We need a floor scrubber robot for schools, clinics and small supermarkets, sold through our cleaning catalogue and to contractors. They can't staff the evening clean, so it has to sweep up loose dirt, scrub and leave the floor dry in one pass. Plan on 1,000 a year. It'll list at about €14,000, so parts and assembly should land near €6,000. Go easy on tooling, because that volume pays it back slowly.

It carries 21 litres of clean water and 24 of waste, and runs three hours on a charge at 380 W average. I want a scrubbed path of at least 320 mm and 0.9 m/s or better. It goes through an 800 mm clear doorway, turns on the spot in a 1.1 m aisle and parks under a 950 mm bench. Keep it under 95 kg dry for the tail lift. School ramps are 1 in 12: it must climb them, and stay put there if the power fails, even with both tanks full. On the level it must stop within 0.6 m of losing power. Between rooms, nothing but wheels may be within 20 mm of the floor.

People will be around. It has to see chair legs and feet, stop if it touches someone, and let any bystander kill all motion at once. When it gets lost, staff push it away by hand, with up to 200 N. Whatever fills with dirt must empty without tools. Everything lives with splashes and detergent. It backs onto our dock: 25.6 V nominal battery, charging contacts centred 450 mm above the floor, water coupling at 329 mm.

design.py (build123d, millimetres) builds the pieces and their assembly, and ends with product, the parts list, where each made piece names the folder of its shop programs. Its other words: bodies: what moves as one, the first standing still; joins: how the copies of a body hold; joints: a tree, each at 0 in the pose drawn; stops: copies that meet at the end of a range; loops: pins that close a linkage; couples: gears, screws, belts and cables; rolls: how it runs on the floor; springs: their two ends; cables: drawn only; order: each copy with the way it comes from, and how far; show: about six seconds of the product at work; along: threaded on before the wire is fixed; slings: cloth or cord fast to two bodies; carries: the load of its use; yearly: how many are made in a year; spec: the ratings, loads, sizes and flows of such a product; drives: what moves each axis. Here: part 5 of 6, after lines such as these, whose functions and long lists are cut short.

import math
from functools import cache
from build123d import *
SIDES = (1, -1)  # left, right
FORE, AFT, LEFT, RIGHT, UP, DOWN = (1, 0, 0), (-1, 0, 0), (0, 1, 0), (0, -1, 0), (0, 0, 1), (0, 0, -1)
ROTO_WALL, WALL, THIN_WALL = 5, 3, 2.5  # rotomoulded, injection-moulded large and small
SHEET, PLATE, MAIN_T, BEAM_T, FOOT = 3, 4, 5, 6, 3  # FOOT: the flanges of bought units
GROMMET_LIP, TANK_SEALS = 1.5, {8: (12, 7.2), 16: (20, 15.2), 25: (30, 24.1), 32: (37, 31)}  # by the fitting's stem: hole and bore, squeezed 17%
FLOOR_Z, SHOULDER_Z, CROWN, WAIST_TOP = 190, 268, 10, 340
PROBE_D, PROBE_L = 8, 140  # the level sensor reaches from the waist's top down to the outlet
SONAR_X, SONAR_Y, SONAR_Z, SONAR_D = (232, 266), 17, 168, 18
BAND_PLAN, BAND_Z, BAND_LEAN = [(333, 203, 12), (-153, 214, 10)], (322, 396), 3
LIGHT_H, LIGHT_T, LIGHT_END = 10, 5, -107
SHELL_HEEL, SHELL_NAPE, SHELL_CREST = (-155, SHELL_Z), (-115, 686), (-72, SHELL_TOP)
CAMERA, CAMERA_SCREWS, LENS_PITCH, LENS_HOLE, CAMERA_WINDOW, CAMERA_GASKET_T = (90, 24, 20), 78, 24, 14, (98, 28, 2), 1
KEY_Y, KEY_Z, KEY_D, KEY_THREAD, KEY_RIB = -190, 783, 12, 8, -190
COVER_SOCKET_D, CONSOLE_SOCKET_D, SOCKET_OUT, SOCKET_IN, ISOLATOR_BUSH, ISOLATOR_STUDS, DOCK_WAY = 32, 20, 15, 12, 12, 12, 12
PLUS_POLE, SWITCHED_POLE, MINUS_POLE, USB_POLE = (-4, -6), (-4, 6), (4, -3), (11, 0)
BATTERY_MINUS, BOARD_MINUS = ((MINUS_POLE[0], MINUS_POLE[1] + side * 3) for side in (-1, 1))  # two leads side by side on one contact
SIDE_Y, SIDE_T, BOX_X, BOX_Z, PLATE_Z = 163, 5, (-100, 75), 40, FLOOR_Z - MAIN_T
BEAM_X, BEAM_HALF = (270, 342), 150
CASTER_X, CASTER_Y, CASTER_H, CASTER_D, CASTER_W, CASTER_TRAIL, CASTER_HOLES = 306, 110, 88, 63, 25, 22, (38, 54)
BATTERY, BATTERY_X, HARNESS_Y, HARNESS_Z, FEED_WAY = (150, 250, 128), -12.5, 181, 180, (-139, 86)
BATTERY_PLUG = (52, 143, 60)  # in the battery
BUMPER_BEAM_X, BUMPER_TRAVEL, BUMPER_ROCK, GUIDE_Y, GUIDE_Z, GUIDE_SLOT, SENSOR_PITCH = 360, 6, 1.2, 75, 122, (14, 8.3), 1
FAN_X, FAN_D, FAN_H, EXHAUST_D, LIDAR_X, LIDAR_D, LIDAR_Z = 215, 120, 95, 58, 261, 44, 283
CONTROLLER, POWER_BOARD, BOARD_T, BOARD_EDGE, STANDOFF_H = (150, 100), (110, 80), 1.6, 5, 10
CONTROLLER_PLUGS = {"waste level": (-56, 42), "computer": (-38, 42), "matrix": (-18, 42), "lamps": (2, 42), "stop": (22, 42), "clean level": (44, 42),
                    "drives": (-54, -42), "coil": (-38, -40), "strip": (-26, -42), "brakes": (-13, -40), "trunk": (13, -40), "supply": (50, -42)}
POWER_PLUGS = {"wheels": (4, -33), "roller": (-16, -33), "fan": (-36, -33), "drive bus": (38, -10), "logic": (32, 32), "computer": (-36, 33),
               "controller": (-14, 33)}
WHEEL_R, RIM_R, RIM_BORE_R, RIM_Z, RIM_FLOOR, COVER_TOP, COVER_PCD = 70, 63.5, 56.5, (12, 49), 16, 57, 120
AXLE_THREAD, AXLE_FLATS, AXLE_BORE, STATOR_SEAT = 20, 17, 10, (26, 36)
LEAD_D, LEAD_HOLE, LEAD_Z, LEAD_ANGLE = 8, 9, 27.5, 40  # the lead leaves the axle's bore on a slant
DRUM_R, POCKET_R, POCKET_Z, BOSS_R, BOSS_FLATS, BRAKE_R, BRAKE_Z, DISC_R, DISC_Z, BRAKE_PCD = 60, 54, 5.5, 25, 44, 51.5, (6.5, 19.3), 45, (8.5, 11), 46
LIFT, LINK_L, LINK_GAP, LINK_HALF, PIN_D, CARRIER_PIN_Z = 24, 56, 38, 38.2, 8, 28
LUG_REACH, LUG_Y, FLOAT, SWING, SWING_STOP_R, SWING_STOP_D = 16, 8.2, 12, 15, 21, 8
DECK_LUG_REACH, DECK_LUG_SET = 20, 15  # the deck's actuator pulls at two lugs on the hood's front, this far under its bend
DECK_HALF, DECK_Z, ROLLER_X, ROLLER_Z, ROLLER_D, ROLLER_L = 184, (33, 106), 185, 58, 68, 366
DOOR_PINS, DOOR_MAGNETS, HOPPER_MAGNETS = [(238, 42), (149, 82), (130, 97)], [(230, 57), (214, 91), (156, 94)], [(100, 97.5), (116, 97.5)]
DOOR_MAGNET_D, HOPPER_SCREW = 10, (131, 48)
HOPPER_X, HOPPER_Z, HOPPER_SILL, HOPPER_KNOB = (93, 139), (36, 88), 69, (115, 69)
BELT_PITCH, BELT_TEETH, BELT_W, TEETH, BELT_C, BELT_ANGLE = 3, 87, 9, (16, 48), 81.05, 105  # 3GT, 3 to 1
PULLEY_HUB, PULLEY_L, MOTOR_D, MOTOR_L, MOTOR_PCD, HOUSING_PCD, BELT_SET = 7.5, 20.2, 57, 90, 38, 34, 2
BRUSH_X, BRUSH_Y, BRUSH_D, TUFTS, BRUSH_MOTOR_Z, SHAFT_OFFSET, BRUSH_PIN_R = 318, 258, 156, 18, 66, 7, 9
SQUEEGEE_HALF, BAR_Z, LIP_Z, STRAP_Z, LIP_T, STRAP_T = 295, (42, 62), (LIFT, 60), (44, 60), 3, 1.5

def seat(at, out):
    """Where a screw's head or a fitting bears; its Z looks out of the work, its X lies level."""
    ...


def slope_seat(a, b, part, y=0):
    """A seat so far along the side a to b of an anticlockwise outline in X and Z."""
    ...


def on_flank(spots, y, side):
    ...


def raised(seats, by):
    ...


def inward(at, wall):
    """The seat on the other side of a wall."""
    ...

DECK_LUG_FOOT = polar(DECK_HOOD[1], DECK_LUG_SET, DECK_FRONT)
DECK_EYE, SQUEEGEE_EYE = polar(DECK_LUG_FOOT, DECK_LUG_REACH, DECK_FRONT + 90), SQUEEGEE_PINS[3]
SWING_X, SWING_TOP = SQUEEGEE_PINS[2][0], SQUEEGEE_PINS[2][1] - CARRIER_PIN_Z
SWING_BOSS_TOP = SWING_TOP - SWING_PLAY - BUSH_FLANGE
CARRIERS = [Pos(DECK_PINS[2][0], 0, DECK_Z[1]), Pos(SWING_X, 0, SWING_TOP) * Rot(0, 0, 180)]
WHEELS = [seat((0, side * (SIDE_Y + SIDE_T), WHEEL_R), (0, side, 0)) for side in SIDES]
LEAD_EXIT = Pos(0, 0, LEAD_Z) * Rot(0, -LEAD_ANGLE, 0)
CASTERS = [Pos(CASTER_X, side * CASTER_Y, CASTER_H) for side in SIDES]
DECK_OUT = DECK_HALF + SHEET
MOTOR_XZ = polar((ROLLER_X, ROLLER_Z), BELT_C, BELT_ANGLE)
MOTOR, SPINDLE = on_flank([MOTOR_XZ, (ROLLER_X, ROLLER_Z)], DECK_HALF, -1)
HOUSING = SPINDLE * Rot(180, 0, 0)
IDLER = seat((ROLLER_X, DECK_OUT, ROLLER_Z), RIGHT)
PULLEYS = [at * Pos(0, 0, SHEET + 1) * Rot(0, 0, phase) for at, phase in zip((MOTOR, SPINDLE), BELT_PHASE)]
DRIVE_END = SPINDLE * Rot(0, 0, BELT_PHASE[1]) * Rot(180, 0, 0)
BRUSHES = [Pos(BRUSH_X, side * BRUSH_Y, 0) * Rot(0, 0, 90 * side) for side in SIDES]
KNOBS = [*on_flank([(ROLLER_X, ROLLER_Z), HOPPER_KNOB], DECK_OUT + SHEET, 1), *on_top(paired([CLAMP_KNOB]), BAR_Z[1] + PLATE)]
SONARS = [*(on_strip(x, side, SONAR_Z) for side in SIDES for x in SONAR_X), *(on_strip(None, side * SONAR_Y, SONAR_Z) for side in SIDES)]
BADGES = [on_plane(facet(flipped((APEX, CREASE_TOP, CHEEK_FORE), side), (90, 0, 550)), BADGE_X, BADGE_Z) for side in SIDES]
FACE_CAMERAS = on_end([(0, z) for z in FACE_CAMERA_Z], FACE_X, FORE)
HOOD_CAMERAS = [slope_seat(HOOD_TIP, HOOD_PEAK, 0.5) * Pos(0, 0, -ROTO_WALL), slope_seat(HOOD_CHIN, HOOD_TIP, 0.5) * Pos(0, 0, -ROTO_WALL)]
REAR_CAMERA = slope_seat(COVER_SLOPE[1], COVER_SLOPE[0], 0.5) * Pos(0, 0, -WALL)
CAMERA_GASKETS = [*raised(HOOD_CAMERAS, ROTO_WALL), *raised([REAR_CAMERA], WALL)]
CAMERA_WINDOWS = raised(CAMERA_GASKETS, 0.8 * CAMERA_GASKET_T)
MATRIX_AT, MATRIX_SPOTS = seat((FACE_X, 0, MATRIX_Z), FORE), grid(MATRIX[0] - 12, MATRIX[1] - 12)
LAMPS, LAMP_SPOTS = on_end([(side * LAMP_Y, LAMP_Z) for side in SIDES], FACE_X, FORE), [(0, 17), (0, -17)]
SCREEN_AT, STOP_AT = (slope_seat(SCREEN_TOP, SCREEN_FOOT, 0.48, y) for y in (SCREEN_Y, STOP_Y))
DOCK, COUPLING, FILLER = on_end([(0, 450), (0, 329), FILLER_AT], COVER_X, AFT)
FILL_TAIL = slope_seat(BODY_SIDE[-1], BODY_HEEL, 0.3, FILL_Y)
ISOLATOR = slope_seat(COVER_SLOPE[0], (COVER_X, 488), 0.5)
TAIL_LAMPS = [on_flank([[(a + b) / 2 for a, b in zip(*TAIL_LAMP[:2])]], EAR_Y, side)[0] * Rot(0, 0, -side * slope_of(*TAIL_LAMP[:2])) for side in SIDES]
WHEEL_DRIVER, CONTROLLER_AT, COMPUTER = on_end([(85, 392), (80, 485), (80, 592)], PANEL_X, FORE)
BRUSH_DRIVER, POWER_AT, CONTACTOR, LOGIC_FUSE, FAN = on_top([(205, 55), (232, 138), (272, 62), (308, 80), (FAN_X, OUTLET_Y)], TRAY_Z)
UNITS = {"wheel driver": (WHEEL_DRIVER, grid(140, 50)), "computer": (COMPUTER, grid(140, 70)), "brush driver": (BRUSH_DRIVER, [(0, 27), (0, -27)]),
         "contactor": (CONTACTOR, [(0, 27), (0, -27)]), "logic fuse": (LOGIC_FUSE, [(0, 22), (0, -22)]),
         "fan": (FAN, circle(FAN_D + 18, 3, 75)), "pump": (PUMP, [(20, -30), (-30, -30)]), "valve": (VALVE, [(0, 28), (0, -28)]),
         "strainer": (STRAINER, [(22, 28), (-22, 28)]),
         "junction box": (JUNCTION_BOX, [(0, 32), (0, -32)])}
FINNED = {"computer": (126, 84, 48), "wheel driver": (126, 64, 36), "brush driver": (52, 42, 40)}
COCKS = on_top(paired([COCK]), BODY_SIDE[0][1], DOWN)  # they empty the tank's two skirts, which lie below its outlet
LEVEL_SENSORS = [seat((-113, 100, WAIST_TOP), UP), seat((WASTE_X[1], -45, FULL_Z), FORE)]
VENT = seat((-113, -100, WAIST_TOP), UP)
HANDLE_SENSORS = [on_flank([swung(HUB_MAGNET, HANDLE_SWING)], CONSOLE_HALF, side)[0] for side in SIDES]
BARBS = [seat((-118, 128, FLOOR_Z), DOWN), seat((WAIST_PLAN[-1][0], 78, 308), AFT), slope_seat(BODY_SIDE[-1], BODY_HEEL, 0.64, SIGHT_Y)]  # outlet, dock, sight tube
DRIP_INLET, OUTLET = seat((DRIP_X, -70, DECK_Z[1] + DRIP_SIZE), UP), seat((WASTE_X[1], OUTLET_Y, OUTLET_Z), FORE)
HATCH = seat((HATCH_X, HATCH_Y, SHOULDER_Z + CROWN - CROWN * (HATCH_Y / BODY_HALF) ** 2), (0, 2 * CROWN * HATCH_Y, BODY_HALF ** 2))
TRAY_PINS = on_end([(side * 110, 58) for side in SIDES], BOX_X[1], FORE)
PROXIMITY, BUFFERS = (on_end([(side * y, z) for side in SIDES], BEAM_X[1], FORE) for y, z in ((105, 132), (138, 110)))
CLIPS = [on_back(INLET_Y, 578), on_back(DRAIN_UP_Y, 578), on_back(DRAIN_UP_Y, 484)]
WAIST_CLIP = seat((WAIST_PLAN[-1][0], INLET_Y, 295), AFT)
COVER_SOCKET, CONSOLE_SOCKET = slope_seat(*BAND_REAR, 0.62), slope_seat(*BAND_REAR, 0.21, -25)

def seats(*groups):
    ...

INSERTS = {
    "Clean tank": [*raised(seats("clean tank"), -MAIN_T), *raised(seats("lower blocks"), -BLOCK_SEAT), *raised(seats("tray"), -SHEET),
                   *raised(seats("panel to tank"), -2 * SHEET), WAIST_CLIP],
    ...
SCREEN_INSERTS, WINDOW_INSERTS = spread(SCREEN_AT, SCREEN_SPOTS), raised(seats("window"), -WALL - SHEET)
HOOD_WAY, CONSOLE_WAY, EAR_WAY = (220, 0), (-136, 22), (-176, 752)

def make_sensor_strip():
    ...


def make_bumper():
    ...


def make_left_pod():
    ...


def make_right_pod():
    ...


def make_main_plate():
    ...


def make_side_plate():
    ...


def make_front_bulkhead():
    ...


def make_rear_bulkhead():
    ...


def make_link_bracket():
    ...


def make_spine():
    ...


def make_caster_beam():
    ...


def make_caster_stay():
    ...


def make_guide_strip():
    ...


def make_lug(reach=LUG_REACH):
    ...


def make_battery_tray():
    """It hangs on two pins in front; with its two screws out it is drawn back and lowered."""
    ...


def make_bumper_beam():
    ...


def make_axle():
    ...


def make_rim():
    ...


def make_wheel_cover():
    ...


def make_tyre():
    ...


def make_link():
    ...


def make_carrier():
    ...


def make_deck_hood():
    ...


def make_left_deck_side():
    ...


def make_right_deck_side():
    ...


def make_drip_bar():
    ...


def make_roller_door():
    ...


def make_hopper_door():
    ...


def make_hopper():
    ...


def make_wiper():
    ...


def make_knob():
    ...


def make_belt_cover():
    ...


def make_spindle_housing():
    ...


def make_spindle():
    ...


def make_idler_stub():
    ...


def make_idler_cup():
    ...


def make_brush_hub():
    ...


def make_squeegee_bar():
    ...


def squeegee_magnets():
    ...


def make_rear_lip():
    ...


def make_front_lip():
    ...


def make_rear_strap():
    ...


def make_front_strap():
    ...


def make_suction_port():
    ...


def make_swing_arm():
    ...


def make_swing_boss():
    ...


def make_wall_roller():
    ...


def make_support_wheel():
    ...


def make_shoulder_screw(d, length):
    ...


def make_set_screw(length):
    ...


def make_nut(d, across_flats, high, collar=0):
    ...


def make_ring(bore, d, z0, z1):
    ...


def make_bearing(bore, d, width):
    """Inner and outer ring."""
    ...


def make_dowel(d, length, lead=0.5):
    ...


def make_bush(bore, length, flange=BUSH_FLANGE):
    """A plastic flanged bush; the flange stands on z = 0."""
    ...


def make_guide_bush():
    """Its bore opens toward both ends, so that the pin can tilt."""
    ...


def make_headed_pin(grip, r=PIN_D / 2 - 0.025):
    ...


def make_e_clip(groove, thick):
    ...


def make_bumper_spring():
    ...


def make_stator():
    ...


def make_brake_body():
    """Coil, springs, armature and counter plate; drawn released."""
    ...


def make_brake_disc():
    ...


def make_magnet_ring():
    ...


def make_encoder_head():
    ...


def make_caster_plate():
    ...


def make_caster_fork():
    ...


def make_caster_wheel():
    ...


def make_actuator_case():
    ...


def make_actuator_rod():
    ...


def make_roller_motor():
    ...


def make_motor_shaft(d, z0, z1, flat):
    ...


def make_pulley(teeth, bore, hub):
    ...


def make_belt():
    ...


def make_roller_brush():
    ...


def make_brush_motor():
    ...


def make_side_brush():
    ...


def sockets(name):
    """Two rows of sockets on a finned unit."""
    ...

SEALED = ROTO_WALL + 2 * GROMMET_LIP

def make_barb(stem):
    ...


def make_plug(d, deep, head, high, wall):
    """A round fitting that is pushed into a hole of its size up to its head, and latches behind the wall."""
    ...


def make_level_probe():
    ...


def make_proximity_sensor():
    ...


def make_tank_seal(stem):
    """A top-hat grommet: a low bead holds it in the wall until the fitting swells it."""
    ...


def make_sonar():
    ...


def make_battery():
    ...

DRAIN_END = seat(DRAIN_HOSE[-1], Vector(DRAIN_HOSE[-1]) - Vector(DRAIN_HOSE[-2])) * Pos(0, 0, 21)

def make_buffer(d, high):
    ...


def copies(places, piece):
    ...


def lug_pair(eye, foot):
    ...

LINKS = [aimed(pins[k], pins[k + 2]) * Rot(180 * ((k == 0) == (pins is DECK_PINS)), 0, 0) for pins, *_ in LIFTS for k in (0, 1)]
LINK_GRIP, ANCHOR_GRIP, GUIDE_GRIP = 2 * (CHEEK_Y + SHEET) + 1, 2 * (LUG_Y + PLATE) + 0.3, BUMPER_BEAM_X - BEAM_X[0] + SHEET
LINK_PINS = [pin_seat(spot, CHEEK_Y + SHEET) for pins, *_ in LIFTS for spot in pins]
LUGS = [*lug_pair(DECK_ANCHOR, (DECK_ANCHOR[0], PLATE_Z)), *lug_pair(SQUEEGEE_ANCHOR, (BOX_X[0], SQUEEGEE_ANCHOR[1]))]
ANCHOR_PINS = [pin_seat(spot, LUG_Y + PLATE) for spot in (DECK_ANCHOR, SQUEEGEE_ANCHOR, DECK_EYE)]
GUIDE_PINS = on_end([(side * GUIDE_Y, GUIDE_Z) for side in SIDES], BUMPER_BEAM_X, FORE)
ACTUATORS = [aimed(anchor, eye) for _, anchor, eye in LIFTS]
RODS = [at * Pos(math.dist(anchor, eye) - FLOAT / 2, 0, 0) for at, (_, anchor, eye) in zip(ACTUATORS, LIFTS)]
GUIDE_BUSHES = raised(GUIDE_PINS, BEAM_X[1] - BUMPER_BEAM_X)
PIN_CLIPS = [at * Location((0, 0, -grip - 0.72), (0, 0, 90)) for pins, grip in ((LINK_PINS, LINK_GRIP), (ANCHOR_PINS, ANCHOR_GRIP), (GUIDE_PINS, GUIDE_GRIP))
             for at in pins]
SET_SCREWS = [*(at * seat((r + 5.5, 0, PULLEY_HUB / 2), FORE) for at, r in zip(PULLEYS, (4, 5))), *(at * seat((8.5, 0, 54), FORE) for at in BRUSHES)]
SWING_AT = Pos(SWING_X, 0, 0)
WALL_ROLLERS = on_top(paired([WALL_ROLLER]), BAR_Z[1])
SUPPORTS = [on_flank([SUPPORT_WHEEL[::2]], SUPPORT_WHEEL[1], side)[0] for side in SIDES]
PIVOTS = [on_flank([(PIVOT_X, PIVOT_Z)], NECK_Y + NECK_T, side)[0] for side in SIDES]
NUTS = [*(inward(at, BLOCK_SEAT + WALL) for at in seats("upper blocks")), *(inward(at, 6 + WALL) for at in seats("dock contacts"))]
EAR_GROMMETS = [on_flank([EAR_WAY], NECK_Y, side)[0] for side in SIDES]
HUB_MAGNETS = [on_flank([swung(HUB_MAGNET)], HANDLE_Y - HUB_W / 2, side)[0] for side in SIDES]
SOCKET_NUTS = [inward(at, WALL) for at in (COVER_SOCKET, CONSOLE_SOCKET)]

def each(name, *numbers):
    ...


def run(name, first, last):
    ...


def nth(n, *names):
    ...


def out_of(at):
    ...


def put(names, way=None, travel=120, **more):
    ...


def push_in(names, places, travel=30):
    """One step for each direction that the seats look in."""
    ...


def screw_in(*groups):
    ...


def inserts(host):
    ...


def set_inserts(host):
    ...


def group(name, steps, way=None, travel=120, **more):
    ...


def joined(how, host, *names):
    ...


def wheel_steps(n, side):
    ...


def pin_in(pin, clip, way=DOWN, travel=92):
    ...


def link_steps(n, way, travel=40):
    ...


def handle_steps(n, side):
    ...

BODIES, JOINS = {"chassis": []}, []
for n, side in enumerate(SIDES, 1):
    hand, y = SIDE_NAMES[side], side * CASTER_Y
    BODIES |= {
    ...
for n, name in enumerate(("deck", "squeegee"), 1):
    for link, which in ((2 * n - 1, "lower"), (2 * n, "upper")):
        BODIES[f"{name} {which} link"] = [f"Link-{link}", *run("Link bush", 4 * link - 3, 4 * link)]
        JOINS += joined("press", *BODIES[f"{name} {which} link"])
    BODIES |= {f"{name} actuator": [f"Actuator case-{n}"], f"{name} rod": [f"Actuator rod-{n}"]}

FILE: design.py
JOINS += [
    *joined("weld", "Main plate-1", "Front bulkhead-1", "Rear bulkhead-1", "Caster beam-1", "Caster stay-1"), ["Caster stay-1", "Caster beam-1", "weld"],
    ["Link bracket-1", "Front bulkhead-1", "weld"], ["Spine-1", "Rear bulkhead-1", "weld"], *joined("weld", "Deck hood-1", *each("Deck lug", 1, 2)),
    *joined("weld", "Main plate-1", *each("Lug", 1, 2)), *joined("weld", "Spine-1", *each("Lug", 3, 4)), ["Swing boss-1", "Swing arm-1", "weld"],
    *joined("press", "Caster beam-1", *each("Guide bush", 1, 2)),
    ["Swing bush-1", "Swing boss-1", "press"], ["Swing bush-2", "Swing arm-1", "press"], ["Swing stop-1", "Swing boss-1", "glue"],  # retaining compound
    *joined("press", "Spindle housing-1", "Spindle seal-1", *each("Roller bearing outer", 1, 2)),
    *joined("press", "Spindle-1", "Drive pin-1", *each("Roller bearing inner", 1, 2)),
    ["Roller bearing inner-3", "Idler stub-1", "press"], ["Roller bearing outer-3", "Idler cup-1", "press"],
    *joined("weld", "Left deck side-1", *run("Door pin", 1, 3)), ["Hopper pin-1", "Right deck side-1", "weld"], ["Drip inlet-1", "Drip bar-1", "weld"],
    *joined("glue", "Left deck side-1", *run("Door magnet", 1, 5)), *joined("glue", "Squeegee bar-1", *each("Magnet", 1, 2)),
    *joined("magnet", "Roller door-1", *run("Door magnet", 1, 3)), ["Wiper-1", "Hopper-1", "glue"],
    *(join for host in INSERTS for join in joined("press", f"{host}-1", *inserts(host))),  # moulded in: the wall shrinks onto the knurl
    *joined("press", "Console-1", *run("Screen insert", 1, 4)), *joined("press", "Shell-1", *run("Screen insert", 5, 8)),  # melted in
    *joined("snap", "Clean tank-1", *run("Barb seal", 1, 5), *each("Sensor seal", 1, 3), "Fill seal-1"),
    *joined("snap", "Waste tank-1", "Sensor seal-2", *each("Outlet seal", 1, 2)),
    *([f"Barb-{n}", f"Barb seal-{n}", "press"] for n in (1, 2, 3)), ["Sight tube-1", "Barb-3", "press"], ["Tank cap-1", "Clean tank-1", "press"],
    ["Level sensor-1", "Sensor seal-1", "press"], ["Level switch-1", "Sensor seal-2", "press"], ["Float filter-1", "Outlet seal-1", "press"],
    ["Suction hose-1", "Outlet seal-2", "press"], ["Vent valve-1", "Sensor seal-3", "press"], ["Fill tail-1", "Fill seal-1", "press"],
    *joined("press", "Drain hose-1", "Waste tank-1", "Drain cap-1"), *joined("press", "Fill hose-1", "Fill tail-1", "Filler neck-1"),
    ["Drain clamp-1", "Drain hose-1", "clamp"], *joined("clamp", "Fill hose-1", *each("Fill clamp", 1, 2)), ["Filler cap-1", "Filler neck-1", "press"],
    *joined("snap", "Console-1", *each("Handle sensor", 1, 2)),
    *joined("snap", "Sensor strip-1", *run("Sonar", 1, 6)), *joined("press", "Electronics panel-1", *run("Standoff", 1, 4)),
    *joined("press", "Upper tray-1", *run("Standoff", 5, 8)),
    *joined("press", "Air hose-1", "Suction fan-1", "Float filter-1"), ["Squeegee hose-1", "Suction hose-1", "press"], ["Grip-1", "Handle-1", "press"],
    ["Fill coupling-1", "Rear cover-1", "snap"], ["Isolator lever-1", "Isolator-1", "press"],
    ["Face seal-1", "Face window-1", "glue"], ["Hood grommet-1", "Shell-1", "snap"],
    ["Feed grommet-1", "Rear bulkhead-1", "snap"], ["Light strip-1", "Waist band-1", "glue"], *joined("glue", "Lid-1", "Lid gasket-1", "Handle rest-1"),
    ["Basket-1", "Waste tank-1", "rests"],
    *joined("clamp", "Suction hose-1", "Hose clip-1", "Long hose clip-1"), *joined("clamp", "Drain hose-1", *each("Hose clip", 2, 3)),
]

NAPE_OUT = out_of(slope_seat(SHELL_CREST, SHELL_NAPE, 0.5))
SPINDLE_STEPS = [put("Spindle housing-1"), put("Spindle seal-1", LEFT, 12),
                 *(put(nth(n, "Roller bearing inner", "Roller bearing outer"), RIGHT, 25) for n in (2, 1)), put("Spindle-1", LEFT, 55),
                 put("Drive pin-1", Plane(DRIVE_END).x_dir, 32), put("Spindle clip-1", -Plane(DRIVE_END).x_dir, 22)]
DECK_STEPS = [
    put("Deck hood-1"), put("Left deck side-1", LEFT, 20), put("Drip bar-1", UP, 50), put("Right deck side-1", RIGHT, 20), put("Drip inlet-1", UP, 20),
    put(run("Door pin", 1, 3), LEFT, 12), put("Hopper pin-1", RIGHT, 12), put(each("Deck lug", 1, 2), FORE, 20), put(run("Door magnet", 1, 5), LEFT, 12),
    put("Carrier-1", UP, 50), *screw_in("deck carrier"), put(each("Carrier nut", 1, 2), DOWN, 14),
    *group("spindle", SPINDLE_STEPS, path=[[0, 30, 0], [0, 0, -70]]), *screw_in("spindle housing"),
    put(nth(1, "Roller motor", "Roller motor shaft"), path=[[0, 30, 0], [0, 0, 70]]), *screw_in("roller motor"),
    put(nth(1, "Small pulley", "Large pulley"), RIGHT, 25), *push_in(each("Set screw", 1, 2), SET_SCREWS, 10),
    put("Belt-1", in_place="wound"), put("Belt cover-1", RIGHT, 30), *screw_in("belt cover"),
    *(put(nth(n, "Brush motor", "Brush motor shaft"), UP, 100) for n in (1, 2)), *screw_in("brush motors"),
    *(step for n in (1, 2) for step in group(f"brush hub {n}", [put(f"Brush hub-{n}"), put(f"Brush pin-{n}", DOWN, 10)], DOWN, 20)),
    *push_in(each("Set screw", 3, 4), SET_SCREWS[2:], 10), put(each("Side brush", 1, 2), DOWN, 20), *screw_in("left brush", "right brush"),
]
ARM_STEPS = [put("Swing arm-1"), put("Swing boss-1", UP, 20), put(["Swing bush-1", "Swing stop-1"], UP, 30), put("Swing bush-2", DOWN, 12),
             *push_in(each("Support wheel", 1, 2), SUPPORTS), *push_in(each("Support axle", 1, 2), SUPPORTS),
             *push_in(each("Support nut", 1, 2), SUPPORTS[::-1], 12), put("Carrier-2", UP, 20), put("Swing washer-1", DOWN, 10), put("Swing pivot-1", DOWN, 45),
             put("Swing nut-1", UP, 14)]
SQUEEGEE_STEPS = [put("Squeegee bar-1"), put(each("Magnet", 1, 2), UP, 10), put("Rear lip-1", AFT, 90), put("Rear strap-1", AFT, 90),
                  put("Front lip-1", FORE, 70), put("Front strap-1", FORE, 70), *screw_in("rear lip", "front lip"),
                  put("Suction port-1", UP, 20), *screw_in("suction port"), put(each("Wall roller", 1, 2), UP, 20), put(each("Wall roller axle", 1, 2), UP, 55)]
SHELL_STEPS = [
    put("Shell-1"), *set_inserts("Shell"), put(run("Screen insert", 5, 8), FORE, 8), put("Hood grommet-1", UP, 10),
    put("Handle yoke-1", path=[[30, 0, -30], [0, 0, -300]]), put(each("Neck", 1, 2), NAPE_OUT, 60), *screw_in("necks"),
    *push_in(each("Handle bush", 1, 2), PIVOTS, 26),
    *group("console", [put("Console-1"), *set_inserts("Console"), *push_in(run("Screen insert", 1, 4), SCREEN_INSERTS, 8),
                       put("Stop button nut-1", path=[list(Plane(STOP_AT).z_dir * -8), [0, -90, 0], list(Plane(STOP_AT).z_dir * 40)]),
                       put("Stop button-1", out_of(STOP_AT), 45), put("Touchscreen-1", out_of(SCREEN_AT), 30), *screw_in("screen"),
                       *push_in(each("Handle sensor", 1, 2), HANDLE_SENSORS, 15)], NAPE_OUT, 150), *screw_in("console"),
    *group("hood", [put("Hood-1"), *set_inserts("Hood"), put("Depth camera-4", path=[[-12, 0, 9], [-90, 0, 0], [0, 0, -60]]),
                    put("Depth camera-3", path=[[-12, 0, -12], [-70, 0, -15], [0, 0, -70]]),
                    *push_in(each("Camera gasket", 1, 2), CAMERA_GASKETS, 10), *push_in(each("Camera window", 1, 2), CAMERA_WINDOWS, 10),
                    *screw_in("hood cameras")], UP, 30), *screw_in("hood"),
    *push_in(each("Speaker", 1, 2), [inward(at, 0) for at in BADGES], 20), *push_in(each("Grille", 1, 2), BADGES), *push_in(each("Badge", 1, 2), BADGES),
    *screw_in("badges"),
]
FILLER_STEPS = [put("Fill hose-1"), put("Fill clamp-1", UP, 20), put("Fill clamp-2", -Plane(FILL_TAIL).z_dir, 20), put("Filler neck-1", UP, 30)]
COVER_STEPS = [
    put("Rear cover-1"), put("Depth camera-5", out_of(inward(REAR_CAMERA, 0)), 70),
    *(put(name, out_of(REAR_CAMERA), 10) for name in nth(3, "Camera gasket", "Camera window")), *screw_in("rear camera"),
    put("Isolator-1", out_of(inward(ISOLATOR, 0)), 70), *(put(name, out_of(ISOLATOR), 15) for name in nth(1, "Isolator nut", "Isolator lever")),
    put(nth(1, "Dock contacts", "Fill coupling"), AFT, 30), *screw_in("dock contacts"), put(each("Nut", 5, 6), FORE, 8),
    *group("filler", FILLER_STEPS, FORE, 80), *screw_in("filler"), put("Filler cap-1", AFT, 15),
]
ORDER = [
    put("Main plate-1"), put(nth(1, "Front bulkhead", "Rear bulkhead", "Caster stay"), DOWN, 40), put("Caster beam-1", DOWN, 110),
    put("Side plate-1", LEFT, 60), put("Side plate-2", RIGHT, 60), put("Link bracket-1", DOWN, 150), put("Spine-1", AFT, 40),
    put(each("Lug", 1, 2), DOWN, 60), put(each("Lug", 3, 4), AFT, 40), put(each("Tray pin", 1, 2), FORE, 15),
    put([*each("Guide bush", 1, 2), *each("Bumper buffer", 1, 2)], FORE, 30), put(each("Bumper sensor", 1, 2), FORE, 30),
    put(["Guide strip-1", *each("Stay grommet", 1, 2), "Feed grommet-1"], AFT, 10), *screw_in("guide strip"),
    *wheel_steps(1, 1), *wheel_steps(2, -1), *(put(nth(n, "Caster plate", "Caster fork", "Caster wheel"), DOWN, 30) for n in (1, 2)), *screw_in("casters"),
    put("Junction box-1", DOWN, 30), *screw_in("junction box"), put(nth(1, "Actuator case", "Actuator rod"), DOWN, 150),
    *pin_in("Anchor pin-1", 9, travel=32),
    *link_steps(2, DOWN, 150), *pin_in("Link pin-2", 2), *link_steps(1, DOWN, 110), *pin_in("Link pin-1", 1),
    *link_steps(4, AFT), *pin_in("Link pin-6", 6), *link_steps(3, AFT), *pin_in("Link pin-5", 5), put(nth(2, "Actuator case", "Actuator rod"), AFT, 60),
    *pin_in("Anchor pin-2", 10, travel=30),
    *group("swing arm", ARM_STEPS, DOWN, 100), *pin_in("Link pin-8", 8), *pin_in("Link pin-7", 7),
    put(nth(1, "Pump", "Water valve", "Strainer"), AFT, 60), *screw_in("pump", "valve", "strainer"),
    *group("bumper", [put("Bumper beam-1"), put(each("Guide pin", 1, 2), FORE, 100), put("Bumper-1", FORE, 40), *screw_in("bumper"),
                      put(each("Bumper spring", 1, 2), AFT, 100)], FORE, 110), put(each("Pin clip", 12, 13), DOWN, 14),
    put("Sensor strip-1", FORE, 260), *screw_in("sensor strip"), *push_in(run("Sonar", 1, 6), SONARS, 15), put("Left pod-1", LEFT, 140),
    put("Right pod-1", RIGHT, 140), *screw_in("pods"),
    *group("clean tank", [put("Clean tank-1"), *set_inserts("Clean tank"),
                          *push_in([*run("Barb seal", 1, 5), *each("Sensor seal", 1, 3), "Fill seal-1"], [*BARBS, *COCKS, LEVEL_SENSORS[0], VENT, FILL_TAIL], 12),
                          *push_in([*run("Barb", 1, 3), *nth(1, "Tank cap", "Vent valve", "Fill tail")], [*BARBS, HATCH, VENT, FILL_TAIL], 25),
                          put("Level sensor-1", UP, PROBE_L + 5),
                          put("Left lower block-1", (0.6, 0.6, 0.53), 40), put("Right lower block-1", (0.6, -0.6, 0.53), 40), *screw_in("lower blocks")],
           UP, 320), *screw_in("clean tank"), put(each("Drain cock", 1, 2), DOWN, 15),
    *group("battery", [put("Battery tray-1"), put("Battery-1", UP, 40), *screw_in("battery")], path=[[-6, 0, 0], [0, 0, -150]]), *screw_in("battery tray"),
    *group("deck", DECK_STEPS, DOWN, 170), put("Link pin-4", path=[[0, 92, 0], [0, 0, -42], [0, 190, 0]]), put("Pin clip-4", DOWN, 14),
    *pin_in("Link pin-3", 3), put("Anchor pin-3", path=[[0, 32, 0], [15, 0, -90]]), put("Pin clip-11", DOWN, 14),
    *group("band", [put("Waist band-1"), put("Left upper block-1", (0.6, 0.6, -0.53), 40), put("Right upper block-1", (0.6, -0.6, -0.53), 40),
                    *screw_in("upper blocks"), *push_in(run("Nut", 1, 4), NUTS, 8)], UP, 110), put(each("Post", 1, 2), UP, 130),
    *push_in(nth(1, "Cover socket", "Console socket"), [COVER_SOCKET, CONSOLE_SOCKET], 20),
    *push_in(nth(1, "Cover socket nut", "Console socket nut"), SOCKET_NUTS, 10),
    *group("tray", [put("Upper tray-1"), put([*run("Standoff", 5, 8), "Lidar-1"], DOWN, 15), *screw_in("lidar")], UP, 145), *screw_in("tray", "band", "posts"),
    *group("waste tank", [put("Waste tank-1"), *set_inserts("Waste tank"), put(["Sensor seal-2", "Outlet seal-1"], FORE, 12), put("Outlet seal-2", AFT, 12),
                          put("Float filter-1", path=[[-82, 0, 0], [0, 0, 140]]), put("Level switch-1", FORE, 35)], UP, 90), *screw_in("waste tank"),
    put(each("Panel washer", 1, 2), FORE, 15),
    *group("panel", [put("Electronics panel-1"), put(run("Standoff", 1, 4), AFT, 15), put(nth(1, "Wheel driver", "Computer"), FORE, 60),
                     *screw_in("wheel driver", "computer")], UP, 380), *screw_in("panel top", "panel foot", "panel to tank"),
    put("Controller board-1", FORE, 20), put("Power board-1", UP, 80), *screw_in("boards"),
    put(nth(1, "Brush driver", "Contactor", "Logic fuse", "Suction fan"), path=[[0, 0, 80], [220, 0, 0]]),
    *screw_in("brush driver", "contactor", "logic fuse", "fan"),
    put("Air hose-1", UP, 60), put("Light strip-1", FORE, 460), put("Top gasket-1", UP, 10),
    *group("shell", SHELL_STEPS, UP, 330), *screw_in("shell", "yoke"),
    # The leads of the hood's cameras, the speakers and the face are plugged in through the shell's open front; then the door is screwed on
    *group("face", [put("Face plate-1"), put(["LED matrix-1", *each("Depth camera", 1, 2), *each("Face lamp", 1, 2)], AFT, 45), *screw_in("face")], FORE, 40),
    *group("window", [put("Face window-1"), put("Face seal-1", AFT, 10)], FORE, 20), *screw_in("window"), put("Basket-1", UP, 130),
    *group("lid", [put("Lid-1"), put("Lid gasket-1", DOWN, 10), put("Handle rest-1", UP, 10)], UP, 120),
    *group("handle", [put("Handle-1"), put("Grip-1", along="Handle-1"), *handle_steps(1, 1), *handle_steps(2, -1)], UP, 130),
    *push_in(each("Wave washer", 1, 2), PIVOTS), *push_in(each("Handle pivot", 1, 2), PIVOTS, 50), *screw_in("ear plates"),
    *push_in(each("Ear grommet", 1, 2), EAR_GROMMETS, 8),
    put("Left ear-1", LEFT, 40), *group("right ear", [put("Right ear-1"), put("Key switch-1", AFT, 35), put("Key nut-1", FORE, 16)], RIGHT, 40),
    *screw_in("ears"), *push_in(each("Tail lamp", 1, 2), TAIL_LAMPS),
    *push_in(each("Hose clip", 2, 3), CLIPS[1:]), *screw_in("drain clips"), put("Sight tube-1", AFT, 130),
    *group("drain hose", [put("Drain hose-1"), put("Drain clamp-1", FORE, 25), put("Drain cap-1", out_of(DRAIN_END), 15)], AFT, 130),
    # The console's plug goes into its socket in the band, and the rear cover's while the cover is held beside it
    *group("rear cover", COVER_STEPS, path=[list(Plane(FILL_TAIL).z_dir * 22), [-100, 0, 0]]), *screw_in("rear cover"),
    *push_in(nth(1, "Hose clip", "Long hose clip"), [CLIPS[0], WAIST_CLIP]), *screw_in("suction clip", "waist clip"), put("Suction hose-1", AFT, 130),
    *group("squeegee", SQUEEGEE_STEPS, path=[[-130, 0, 0]]), put(each("Knob", 3, 4), UP, 20), *screw_in("squeegee knobs"), put("Squeegee hose-1", AFT, 60),
    put("Roller brush-1", LEFT, 380),
    *group("roller door", [put("Idler stub-1"), put("Roller door-1", LEFT, 20), put("Knob-1", LEFT, 20), *screw_in("door knob"),
                           put(nth(3, "Roller bearing inner", "Roller bearing outer"), RIGHT, 20), put("Idler cup-1", RIGHT, 20)], LEFT, 50),
    *group("hopper", [put("Hopper-1"), put("Wiper-1", FORE, 30), put("Hopper door-1", LEFT, 20), put("Knob-2", LEFT, 20), put("Hopper nut-1", UP, 40),
                      put("Door nut-1", UP, 50), *screw_in("hopper knob", "hopper door")], LEFT, 380),
]


def port(name, k, out, pole=0):
    """A socket of a unit or a board, and the corner that a cable turns out in front of it."""
    if name in FINNED:
        return leaving(UNITS[name][0] * sockets(name)[k], out + 6)
    at, plugs = {"controller": (CONTROLLER_AT, CONTROLLER_PLUGS), "power": (POWER_AT, POWER_PLUGS)}[name]
    return leaving(at * Pos(*plugs[k], STANDOFF_H - SHEET + BOARD_T + 6) * Pos(3.6 * pole, 0, 0), out)


def leaving(at, out, deep=0):
    """A cable's end deep under a seat, and its first corner, out from there along the seat's Z."""
    return [tuple((at * Pos(0, 0, h - deep)).position) for h in (0, out)]


def cable(d, start, *rest, finish="black rubber"):
    """Corners from the start, which may name their body, with bends of 3.3 diameters; the last entry is a list from the far end."""
    corners = [*start, *rest[:-1], *rest[-1][::-1]]
    points, through = [Vector(corner[:3]) for corner in corners], []
    for k, (corner, at) in enumerate(zip(corners, points)):
        ways = [(b - a).normalized() for a, b in zip(points, points[1:])][max(k - 1, 0):k + 1]
        reach = 3.3 * d * math.tan(math.radians(ways[0].get_angle(ways[-1])) / 2)
        for way, sign in zip(ways, (-1, 1)):
            through.append([(*corner[3:], "chassis")[0], [round(v, 2) for v in at + way * sign * reach], [round(v, 4) for v in way]])
    return {"d": d, "finish": finish, "through": through}


def on(body, *corners):
    return [(*corner, body) for corner in corners]


def along_the_tank(x, y, z, x_to):
    """From the head of the spine, forward along the waste tank's left side."""
    return [(x, y, z), (x, HARNESS_Y, z), (x_to, HARNESS_Y, z)]


def up_the_spine(lane, x_from, x_to):
    """Over the battery, up the spine, and forward."""
    y, x, z = [(28.5, -122, 456), (19.5, -122, 465), (-28, -111, 474), (-19, -110, 483)][lane]
    return [(x_from, y, HARNESS_Z - 4.5), (x, y, HARNESS_Z - 4.5), *along_the_tank(x, y, z, x_to)]


def inside(socket, u, v, reach):
    return leaving(socket * Pos(u, v, 0), -reach, SOCKET_IN)


def outside(socket, u, v, reach):
    return leaving(socket * Pos(u, v, 0), reach, -SOCKET_OUT)


def from_socket(d, start, z, x_to, *rest, **more):
    """From the back of a socket in the band, up the spine and forward."""
    return cable(d, start, *along_the_tank(*start[1][:2], z, x_to), *rest, **more)


def battery_lead(side, pole, **more):
    """Its loop beside the battery lets the tray down with the plug still in."""
    x, y, z, top = BATTERY_X + BATTERY_PLUG[0], BATTERY_PLUG[1] + side * 4, BOX_Z + SHEET + BATTERY_PLUG[2], HARNESS_Z - 4.5
    lane = -64 - side * 3
    loop = [(x, y, z), (x, y, z + 52), (-20, y, z + 52), (-20, y, z), (lane, y, z), (lane, y, top)]
    return cable(6, loop, (lane, side * 4, top), (-107, side * 4, top), inside(COVER_SOCKET, *pole, 32), **more)


def wheel_lead(side, lane, x_to, k, out):
    """3 x 1.5 mm2 for the motor, and the cores of the Hall sensors, the encoder and the brake."""
    at, y = WHEELS[SIDES.index(side)], side * 130
    return cable(LEAD_D, leaving(at * LEAD_EXIT, -14, -14), (0, y, WHEEL_R), (0, y, HARNESS_Z - 3), (-56, y, HARNESS_Z - 3), *up_the_spine(lane, -56, x_to),
                 port("wheel driver", k, out))


def isolator_stud(side):
    return [tuple((ISOLATOR * Pos(-side * ISOLATOR_STUDS, 0, -43)).position)]

def camera_lead(at, out=18):
    return leaving(at, -out, CAMERA[2])


def ear_lead(side, start, dx, end):
    x, z = EAR_WAY[0] + dx, EAR_WAY[1]
    return cable(2.5, start, (x, side * 196, z), (x, side * 104, z), (-150 + dx, side * 84, 742), end)


def console_lead(start, k):
    """Out of the console's underside, and down behind the rear cover to its plug."""
    x, y = CONSOLE_WAY[0], CONSOLE_WAY[1] + 4 * k
    return cable(4, start, (x, y, 723), (x, y, 660), (-165, -25 + 4 * k, 480), outside(CONSOLE_SOCKET, -4 * k, 0, 18))


def stud(side, out):
    return leaving(CONTACTOR * Pos(0, side * 9, 62), out)


RED, WATER = "red rubber", "blue plastic"
# Rails. The battery gives 25.6 V through its 60 A fuse and the isolator on the rear cover; with that off, or the cover's plug out, all else is dead.
# The dock charges it at 25 A through the contact block's diode, so the bare contacts are dead.
# Ahead of the contactor, through the 7.5 A logic fuse: 12 V 5 A from the power board (computer, lidar, touchscreen, tail lamps; the cameras take 5 V by USB),
# and 5 V 3 A from the controller's own converter (microcontroller, LED matrix, sensors).
# Behind the contactor, the 24 V drive bus: wheel driver 30 A, roller driver 15 A, suction fan 15 A, controller outputs 5 A.
# The key switch and the stop button's two contacts lie in series with both wheel brakes and with the controller's timed relay, which holds the
# contactor's coil for another 0.5 s. Either drops the brakes at once, and then cuts every motor and the pump
# Brakes: the controller's MOSFET, through the wheel driver's terminals and the wheels' leads. It also frees them while the handle is out.
# Wheel motors with their Hall sensors and encoders: wheel driver. Roller motor: brush driver. Fan: its own driver. All three hang on the CAN bus.
# Side brushes, pump and valve: the controller's MOSFETs; lift actuators: its H-bridges. They, the sonars and the bumper sensors
# plug into the junction box at the end of the trunk cable. Each bumper sensor has its own input, and a broken wire reads as a hit.
# Cameras, lidar, speakers, touchscreen: computer. Handle sensors, tail lamps: the touchscreen's inputs and outputs.
CABLES = [
    battery_lead(1, PLUS_POLE, finish=RED), battery_lead(-1, BATTERY_MINUS),
    cable(6, isolator_stud(1), outside(COVER_SOCKET, *SWITCHED_POLE, 20), finish=RED),
    cable(6, isolator_stud(-1), outside(COVER_SOCKET, *PLUS_POLE, 27), finish=RED),
    from_socket(6, inside(COVER_SOCKET, *SWITCHED_POLE, 25), 438, 272, (272, 71, 438), stud(1, 1)[:1], finish=RED),
    from_socket(6, inside(COVER_SOCKET, *BOARD_MINUS, 25), 447, 266, port("power", "drive bus", 89, 1)),
    wheel_lead(1, 0, 198, 6, 32), wheel_lead(-1, 1, 208, 5, 42),
    *(cable(3, [tuple((at * Pos(-BRAKE_PCD / 2, 0, z)).position) for z in (STATOR_SEAT[0], 41)], [tuple((at * Pos(-10, 0, 41)).position)]) for at in WHEELS),
    cable(6, on("deck", (MOTOR_XZ[0], MOTOR_L - DECK_HALF, MOTOR_XZ[1]), (MOTOR_XZ[0], -62, MOTOR_XZ[1])), (118, -66, 140), (104, -96, HARNESS_Z - 3),
          (30, -96, HARNESS_Z), *up_the_spine(3, -10, 221), (221, 68, 483), port("brush driver", 2, 1)[:1]),
    cable(7, [(157, 76, 174.5)], (20, 76, 175.5), *up_the_spine(2, -30, 188), port("controller", "trunk", 43)),
    cable(6, stud(-1, 24), port("power", "drive bus", 71, -1), finish=RED),
    cable(3, stud(1, 14), leaving(LOGIC_FUSE * Pos(0, -12, 18), 58), finish=RED),
    cable(3, leaving(LOGIC_FUSE * Pos(0, 12, 18), 58), port("power", "logic", 61), finish=RED),
    cable(3, port("controller", "brakes", 52), port("wheel driver", 2, 28)),
    cable(3, [(272, 43, 365), (272, 24, 365)], (272, 24, 445), port("controller", "coil", 40)),
    cable(6, port("power", "wheels", 56), (215, 101, 416), port("wheel driver", 4, 1)[:1]), cable(5, port("power", "roller", 50), port("brush driver", 1, 25)),
    cable(5, port("power", "fan", 75), (244, -14, 433), (215, -14, 400), [(215, -40, 366), (215, -14, 366)]),
    cable(4, port("power", "computer", 200), port("computer", 13, 30)), cable(4, port("power", "controller", 70), port("controller", "supply", 30)),
    cable(3, port("controller", "drives", 38), port("wheel driver", 0, 17)), cable(3, port("wheel driver", 1, 28), port("brush driver", 3, 20)),
    cable(3, port("brush driver", 4, 14), (205, -20, 397), [(205, -41, 372), (205, -20, 372)]),
    cable(3, port("controller", "computer", 48), port("computer", 7, 15)),
    cable(4, [(LIDAR_X, 0, WAIST_TOP), (LIDAR_X, 0, 558)], port("computer", 8, 30)),
    cable(4, camera_lead(FACE_CAMERAS[0]), port("computer", 3, 30)), cable(4, camera_lead(FACE_CAMERAS[1]), port("computer", 2, 30)),
    cable(4, camera_lead(HOOD_CAMERAS[0] * Pos(-20, 0, 0)), (HOOD_WAY[0], -4, 760), (HOOD_WAY[0], -4, 670), port("computer", 0, 24)),
    cable(4, leaving(HOOD_CAMERAS[1] * Pos(CAMERA[0] / 2, 0, -10) * Rot(0, 90, 0), 26), (HOOD_WAY[0], 4, 756), (HOOD_WAY[0], 4, 670), port("computer", 1, 24)),
    cable(4, camera_lead(REAR_CAMERA * Pos(-29, 0, 0), 16), (-165, 29, 460), (-196, 14, 410), outside(COVER_SOCKET, *USB_POLE, 30)),
    from_socket(4, inside(COVER_SOCKET, *USB_POLE, 16), 508, 202, port("computer", 12, 24)),
    cable(3, leaving(BADGES[0], -14, ROTO_WALL + 24), port("computer", 6, 18)),
    cable(3, leaving(BADGES[1], -14, ROTO_WALL + 24), (250, -125, 626), (250, 40, 626), port("computer", 4, 30)),
    cable(4, leaving(MATRIX_AT * Pos(60, 10, 0), -20, 12), port("controller", "matrix", 40)),
    cable(3, leaving(LAMPS[0], -20, 14), port("controller", "lamps", 60)), cable(3, leaving(LAMPS[0] * Pos(-4, 0, 0), -36, 14), leaving(LAMPS[1], -36, 14)),
    cable(3, [(BAND_PLAN[0][0] - 0.5 - LIGHT_T, 170, 401), (300, 170, 401)], (290, 170, 450), port("controller", "strip", 110)),
    cable(3, leaving(LEVEL_SENSORS[0], 72, -11.5), (-113, HARNESS_Y - 3, 422), (170, HARNESS_Y - 3, 422), port("controller", "clean level", 27)),
    cable(3, leaving(LEVEL_SENSORS[1], 30, -11.5), (165, -45, 525), port("controller", "waste level", 22)),
    console_lead(leaving(SCREEN_AT * Pos(-46, 0, 0), -22, 22), -1), from_socket(4, inside(CONSOLE_SOCKET, 4, 0, 15), 500, 210, port("computer", 11, 32)),
    console_lead(leaving(STOP_AT, -16, 40), 1), from_socket(4, inside(CONSOLE_SOCKET, -4, 0, 15), 492, 178, port("controller", "stop", 33)),
    cable(5, leaving(DOCK * Pos(-3, 0, 0), -48), isolator_stud(1), finish=RED),
    cable(5, leaving(DOCK * Pos(3, 0, 0), -22), outside(COVER_SOCKET, *MINUS_POLE, 38)),
    *(ear_lead(side, leaving(at, -16, 9), 2, leaving(SCREEN_AT * Pos(4 - side * 30, -20, 0), -16, 22)) for side, at in zip(SIDES, TAIL_LAMPS)),
    ear_lead(-1, [(KEY_RIB + 15, KEY_Y, KEY_Z), (-164, KEY_Y, KEY_Z), (-164, -214, KEY_Z - 8), (EAR_WAY[0] - 2, -214, EAR_WAY[1])], -2,
             leaving(STOP_AT * Pos(6, 0, 0), -16, 40)),
    *(cable(2.5, leaving(at, -12, 12), (-122, side * 84, 790), leaving(SCREEN_AT * Pos(-side * 30, 20, 0), -20, 22))
      for side, at in zip(SIDES, HANDLE_SENSORS)),
    cable(3, [(157, 86, HARNESS_Z)], (40, 86, HARNESS_Z + 3), (-60, 51, HARNESS_Z + 3), (-131, 51, HARNESS_Z - 2), [(-131, 61, 148), (-131, 49, 148)]),
    cable(3, [(157, 94, HARNESS_Z)], (50, 94, HARNESS_Z + 3), (-30, -51, HARNESS_Z + 3), (-122, -51, HARNESS_Z - 2), [(-122, -65, 148), (-122, -51, 148)]),
    cable(3, [(157, 102, 174)], (56, 102, 174), (-20, -22, 174), on("squeegee actuator", (-141, -23, 186), (-126, -23, 174))),
    cable(3, [(215, 63, 176)], (215, 36, 176), on("deck actuator", (192, 11, 152), (192, 36, 152))),
    cable(3, [(235, 104, 176)], (256, 104, 176), (256, 168, 176), (225, 168, 140), *on("deck", (262, 166, 106), (280, 200, 106)),
          on("deck", (300.5, 251, 106), (280, 251, 106))),
    cable(3, [(235, 72, HARNESS_Z)], (256, 72, HARNESS_Z), (256, -168, HARNESS_Z), (225, -168, 140), *on("deck", (262, -166, 106), (280, -200, 106)),
          on("deck", (300.5, -251, 106), (280, -251, 106))),
    cable(3, [(222, 113, 170), (222, 150, 170)], leaving(SONARS[0], -20, 10)),
    cable(3, [(226, 63, HARNESS_Z), (226, -120, HARNESS_Z)], leaving(SONARS[2], -20, 10)),
    *(cable(3, leaving(SONARS[k] * Pos(4 - 4 * k, 0, 0), -14, 10), leaving(SONARS[k + 1], -14, 10)) for k in (0, 2)),
    *(cable(3, [(235, y, 170), (248, y, 170)], (248, side * 4, SONAR_Z - 2), (340, side * 4, SONAR_Z - 2), leaving(at, -6, 10))
      for side, y, at in zip(SIDES, (80, 88), SONARS[4:])),
    cable(3, leaving(PROXIMITY[0], -62, 26), [(225, 96, 164), (225, 96, 140)]),
    cable(3, leaving(PROXIMITY[1], -60, 26), (250, -70, 156), (240, 50, 150), [(218, 76, 164), (218, 76, 148)]),
    # Water: tank, strainer, valve, pump, drip bar; and the dock's filling line
    cable(8, leaving(BARBS[0], 1, -8)[:1], [(-118, 128, 168)], finish=WATER), cable(8, [(-112, 113, 148)], [(-112, 91, 148)], finish=WATER),
    cable(8, [(-112, 66, 123), (-112, 66, 68)], [(-113, -139, 118), (-113, -139, 68)], finish=WATER),
    cable(8, [(-131, -139, 118), (-131, *FEED_WAY)], (-60, *FEED_WAY), (-25, -140, HARNESS_Z - 2), (45, -80, HARNESS_Z - 2), (110, -70, HARNESS_Z - 2),
          on("deck", *leaving(DRIP_INLET, 50, -9)), finish=WATER),
    cable(8, leaving(COUPLING, -26.8, 22), leaving(BARBS[1], 31.2, -9), finish=WATER),
]

if __name__ == "__main__":
    here = Location()
    hub_inner, hub_outer = make_bearing(25, 37, 7)
    cover_inner, cover_outer = make_bearing(15, 28, 7)
    roller_inner, roller_outer = make_bearing(12, 28, 8)
    roller_bearings = [HOUSING, HOUSING * Pos(0, 0, 8), IDLER * Pos(0, 0, 10)]
    assembly = Compound(children=[
        here * make_main_plate(),  # Main plate-1
        *copies([Pos(0, SIDE_Y + SIDE_T), Pos(0, -SIDE_Y)], make_side_plate()),  # Side plate
        here * make_front_bulkhead(),  # Front bulkhead-1
        here * make_rear_bulkhead(),  # Rear bulkhead-1
        here * make_link_bracket(),  # Link bracket-1
        here * make_spine(),  # Spine-1
        here * make_caster_beam(),  # Caster beam-1
        here * make_caster_stay(),  # Caster stay-1
        *copies(LUGS, make_lug()),  # Lug
        here * make_battery_tray(),  # Battery tray-1
        *copies(raised(TRAY_PINS, -10), make_dowel(6, 10)),  # Tray pin
        Pos(BATTERY_X, 0, BOX_Z + SHEET) * make_battery(),  # Battery-1
        *copies(WHEELS, make_axle()),  # Axle
        *copies([inward(at, SIDE_T) for at in WHEELS], make_nut(AXLE_THREAD, 30, 10)),  # Axle nut
        *copies(WHEELS, make_stator()),  # Wheel stator
        *copies(WHEELS, make_magnet_ring()),  # Wheel rotor
        *copies(WHEELS, make_brake_body()),  # Brake body
        *copies(WHEELS, make_brake_disc()),  # Brake disc
        *copies(WHEELS, make_encoder_head()),  # Encoder head
        *copies(WHEELS, make_ring(34, 48, 44.5, 47)),  # Encoder ring
        *copies(WHEELS, make_rim()),  # Rim
        *copies(WHEELS, make_wheel_cover()),  # Wheel cover
        *copies(WHEELS, make_tyre()),  # Tyre
        *copies(WHEELS, make_ring(25, 35, 2, 7)),  # Wheel seal
        *copies(raised(WHEELS, 9), hub_inner),  # Rim bearing inner
        *copies(raised(WHEELS, 9), hub_outer),  # Rim bearing outer
        *copies(raised(WHEELS, 47), cover_inner),  # Cover bearing inner
        *copies(raised(WHEELS, 47), cover_outer),  # Cover bearing outer
        *copies(CASTERS, make_caster_plate()),  # Caster plate
        *copies(CASTERS, make_caster_fork()),  # Caster fork
        *copies([at * Location((-CASTER_TRAIL, 0, CASTER_D / 2 - CASTER_H), (90, 0, 0)) for at in CASTERS], make_caster_wheel()),  # Caster wheel
        *copies(LINKS, make_link()),  # Link
        *copies([at * s for at in LINKS for side in SIDES for s in on_flank([(0, 0), (LINK_L, 0)], LINK_HALF, side)], make_bush(PIN_D, SHEET)),  # Link bush
        *copies(GUIDE_BUSHES, make_guide_bush()),  # Guide bush
        here * make_guide_strip(),  # Guide strip-1
        *copies(LINK_PINS, make_headed_pin(LINK_GRIP)),  # Link pin
        *copies(ANCHOR_PINS, make_headed_pin(ANCHOR_GRIP)),  # Anchor pin
        *copies(GUIDE_PINS, make_headed_pin(GUIDE_GRIP)),  # Guide pin
        *copies(PIN_CLIPS, make_e_clip(6, 0.7)),  # Pin clip
        *copies(CARRIERS, make_carrier()),  # Carrier
        *copies([inward(at, 2 * SHEET) for at in seats("deck carrier")], make_nut(5, 8, 4.7, 1.5)),  # Carrier nut
        *copies(ACTUATORS, make_actuator_case()),  # Actuator case
        *copies(RODS, make_actuator_rod()),  # Actuator rod
        here * make_deck_hood(),  # Deck hood-1
        *copies(lug_pair(DECK_EYE, DECK_LUG_FOOT), make_lug(DECK_LUG_REACH)),  # Deck lug
        here * make_left_deck_side(),  # Left deck side-1
        here * make_right_deck_side(),  # Right deck side-1
        here * make_drip_bar(),  # Drip bar-1
        DRIP_INLET * make_barb([(4, -2), (4, 0)]),  # Drip inlet-1
        MOTOR * make_roller_motor(),  # Roller motor-1
        PULLEYS[0] * make_motor_shaft(8, -34, PULLEY_L, (0, PULLEY_L)),  # Roller motor shaft-1
        PULLEYS[0] * make_pulley(TEETH[0], 8, 19),  # Small pulley-1
        PULLEYS[1] * make_pulley(TEETH[1], 10, 22),  # Large pulley-1
        MOTOR * Location((0, 0, SHEET + 1 + (PULLEY_HUB + PULLEY_L) / 2), (0, 0, BELT_ANGLE + 180)) * make_belt(),  # Belt-1
        *copies(SET_SCREWS, make_set_screw(6)),  # Set screw
        here * make_belt_cover(),  # Belt cover-1
        HOUSING * make_spindle_housing(),  # Spindle housing-1
        HOUSING * make_ring(16, 24, 19, 24),  # Spindle seal-1
        *copies(roller_bearings, roller_inner),  # Roller bearing inner
        *copies(roller_bearings, roller_outer),  # Roller bearing outer
        DRIVE_END * make_spindle(),  # Spindle-1
        DRIVE_END * Pos(0, 0, -1.27) * make_e_clip(10, 1.2),  # Spindle clip-1
        DRIVE_END * seat((-15, 0, 36), FORE) * make_dowel(5, 30),  # Drive pin-1
        DRIVE_END * make_roller_brush(),  # Roller brush-1
        IDLER * make_idler_stub(),  # Idler stub-1
        IDLER * make_idler_cup(),  # Idler cup-1
        here * make_roller_door(),  # Roller door-1
        *copies(on_flank(DOOR_PINS, DECK_HALF, 1), make_dowel(4, 6)),  # Door pin
        *copies(on_flank(DOOR_MAGNETS + HOPPER_MAGNETS, DECK_HALF, 1), make_dowel(DOOR_MAGNET_D, 3, 0.2)),  # Door magnet
        *copies([*raised(squeegee_magnets(), -3), *HUB_MAGNETS], make_dowel(8, 3, 0.2)),  # Magnet
        seat((HOPPER_KNOB[0], -DECK_OUT, HOPPER_KNOB[1]), LEFT) * make_dowel(5, 10),  # Hopper pin-1
        here * make_hopper(),  # Hopper-1
        here * make_hopper_door(),  # Hopper door-1
        here * make_wiper(),  # Wiper-1
        inward(KNOBS[1], SHEET + 2.22) * make_nut(5, 8, 4.7, 1.5),  # Hopper nut-1
        inward(seats("hopper door")[0], SHEET + 2.42) * make_nut(3, 5.5, 2.4),  # Door nut-1
        *copies(KNOBS, make_knob()),  # Knob
        *copies(BRUSHES, make_brush_motor()),  # Brush motor
        *copies(BRUSHES, make_motor_shaft(6, 47, BRUSH_MOTOR_Z + 10, (47, 60))),  # Brush motor shaft
        *copies(BRUSHES, make_brush_hub()),  # Brush hub
        *copies([at * Pos(-BRUSH_PIN_R, 0, 40.5) for at in BRUSHES], make_dowel(3, 8, 0.3)),  # Brush pin
        *copies(BRUSHES, make_side_brush()),  # Side brush
        here * make_swing_arm(),  # Swing arm-1
        SWING_AT * make_swing_boss(),  # Swing boss-1
        *copies([seat((SWING_X, 0, SWING_BOSS_TOP), UP), seat((SWING_X, 0, BAR_Z[1]), DOWN)], make_bush(10, 8)),  # Swing bush
        Pos(SWING_X, 0, SWING_TOP - 25) * make_ring(10.5, 20, 0, 2),  # Swing washer-1
        seat((SWING_X, 0, SWING_TOP - 25), DOWN) * make_shoulder_screw(10, 25),  # Swing pivot-1
        Pos(SWING_X, 0, SWING_TOP + SHEET) * make_nut(8, 13, 6.8, 2.4),  # Swing nut-1
        Pos(SWING_X - SWING_STOP_R, 0, BAR_Z[1] + PLATE) * make_dowel(SWING_STOP_D - 0.02, 22),  # Swing stop-1
        here * make_squeegee_bar(),  # Squeegee bar-1
        here * make_rear_lip(),  # Rear lip-1
        here * make_front_lip(),  # Front lip-1
        here * make_rear_strap(),  # Rear strap-1
        here * make_front_strap(),  # Front strap-1
        here * make_suction_port(),  # Suction port-1
        *copies(raised(WALL_ROLLERS, 0.25), make_wall_roller()),  # Wall roller
        *copies(raised(WALL_ROLLERS, 40), make_shoulder_screw(8, 40)),  # Wall roller axle
        *copies(raised(SUPPORTS, 0.25), make_support_wheel()),  # Support wheel
        *copies(raised(SUPPORTS, 16), make_shoulder_screw(8, 16)),  # Support axle
        *copies([inward(at, PLATE) for at in SUPPORTS], make_nut(6, 10, 5.2, 1.8)),  # Support nut
        here * make_bumper_beam(),  # Bumper beam-1
        *copies(raised(GUIDE_PINS, BEAM_X[1] + 1 - BUMPER_BEAM_X), make_bumper_spring()),  # Bumper spring
        *copies(PROXIMITY, make_proximity_sensor()),  # Bumper sensor
        *copies(BUFFERS, make_buffer(16, BUMPER_BEAM_X - PLATE - BUMPER_TRAVEL - BEAM_X[1])),  # Bumper buffer
        here * make_bumper(),  # Bumper-1
        here * make_left_pod(),  # Left pod-1
        here * make_right_pod(),  # Right pod-1
        here * make_sensor_strip(),  # Sensor strip-1
        *copies(SONARS, make_sonar()),  # Sonar
        *copies([*LEVEL_SENSORS, VENT], make_tank_seal(16)),  # Sensor seal
        LEVEL_SENSORS[0] * Pos(0, 0, GROMMET_LIP) * make_level_probe(),  # Level sensor-1
        LEVEL_SENSORS[1] * Pos(0, 0, GROMMET_LIP) * make_plug(16, 20, 22, 10, SEALED),  # Level switch-1
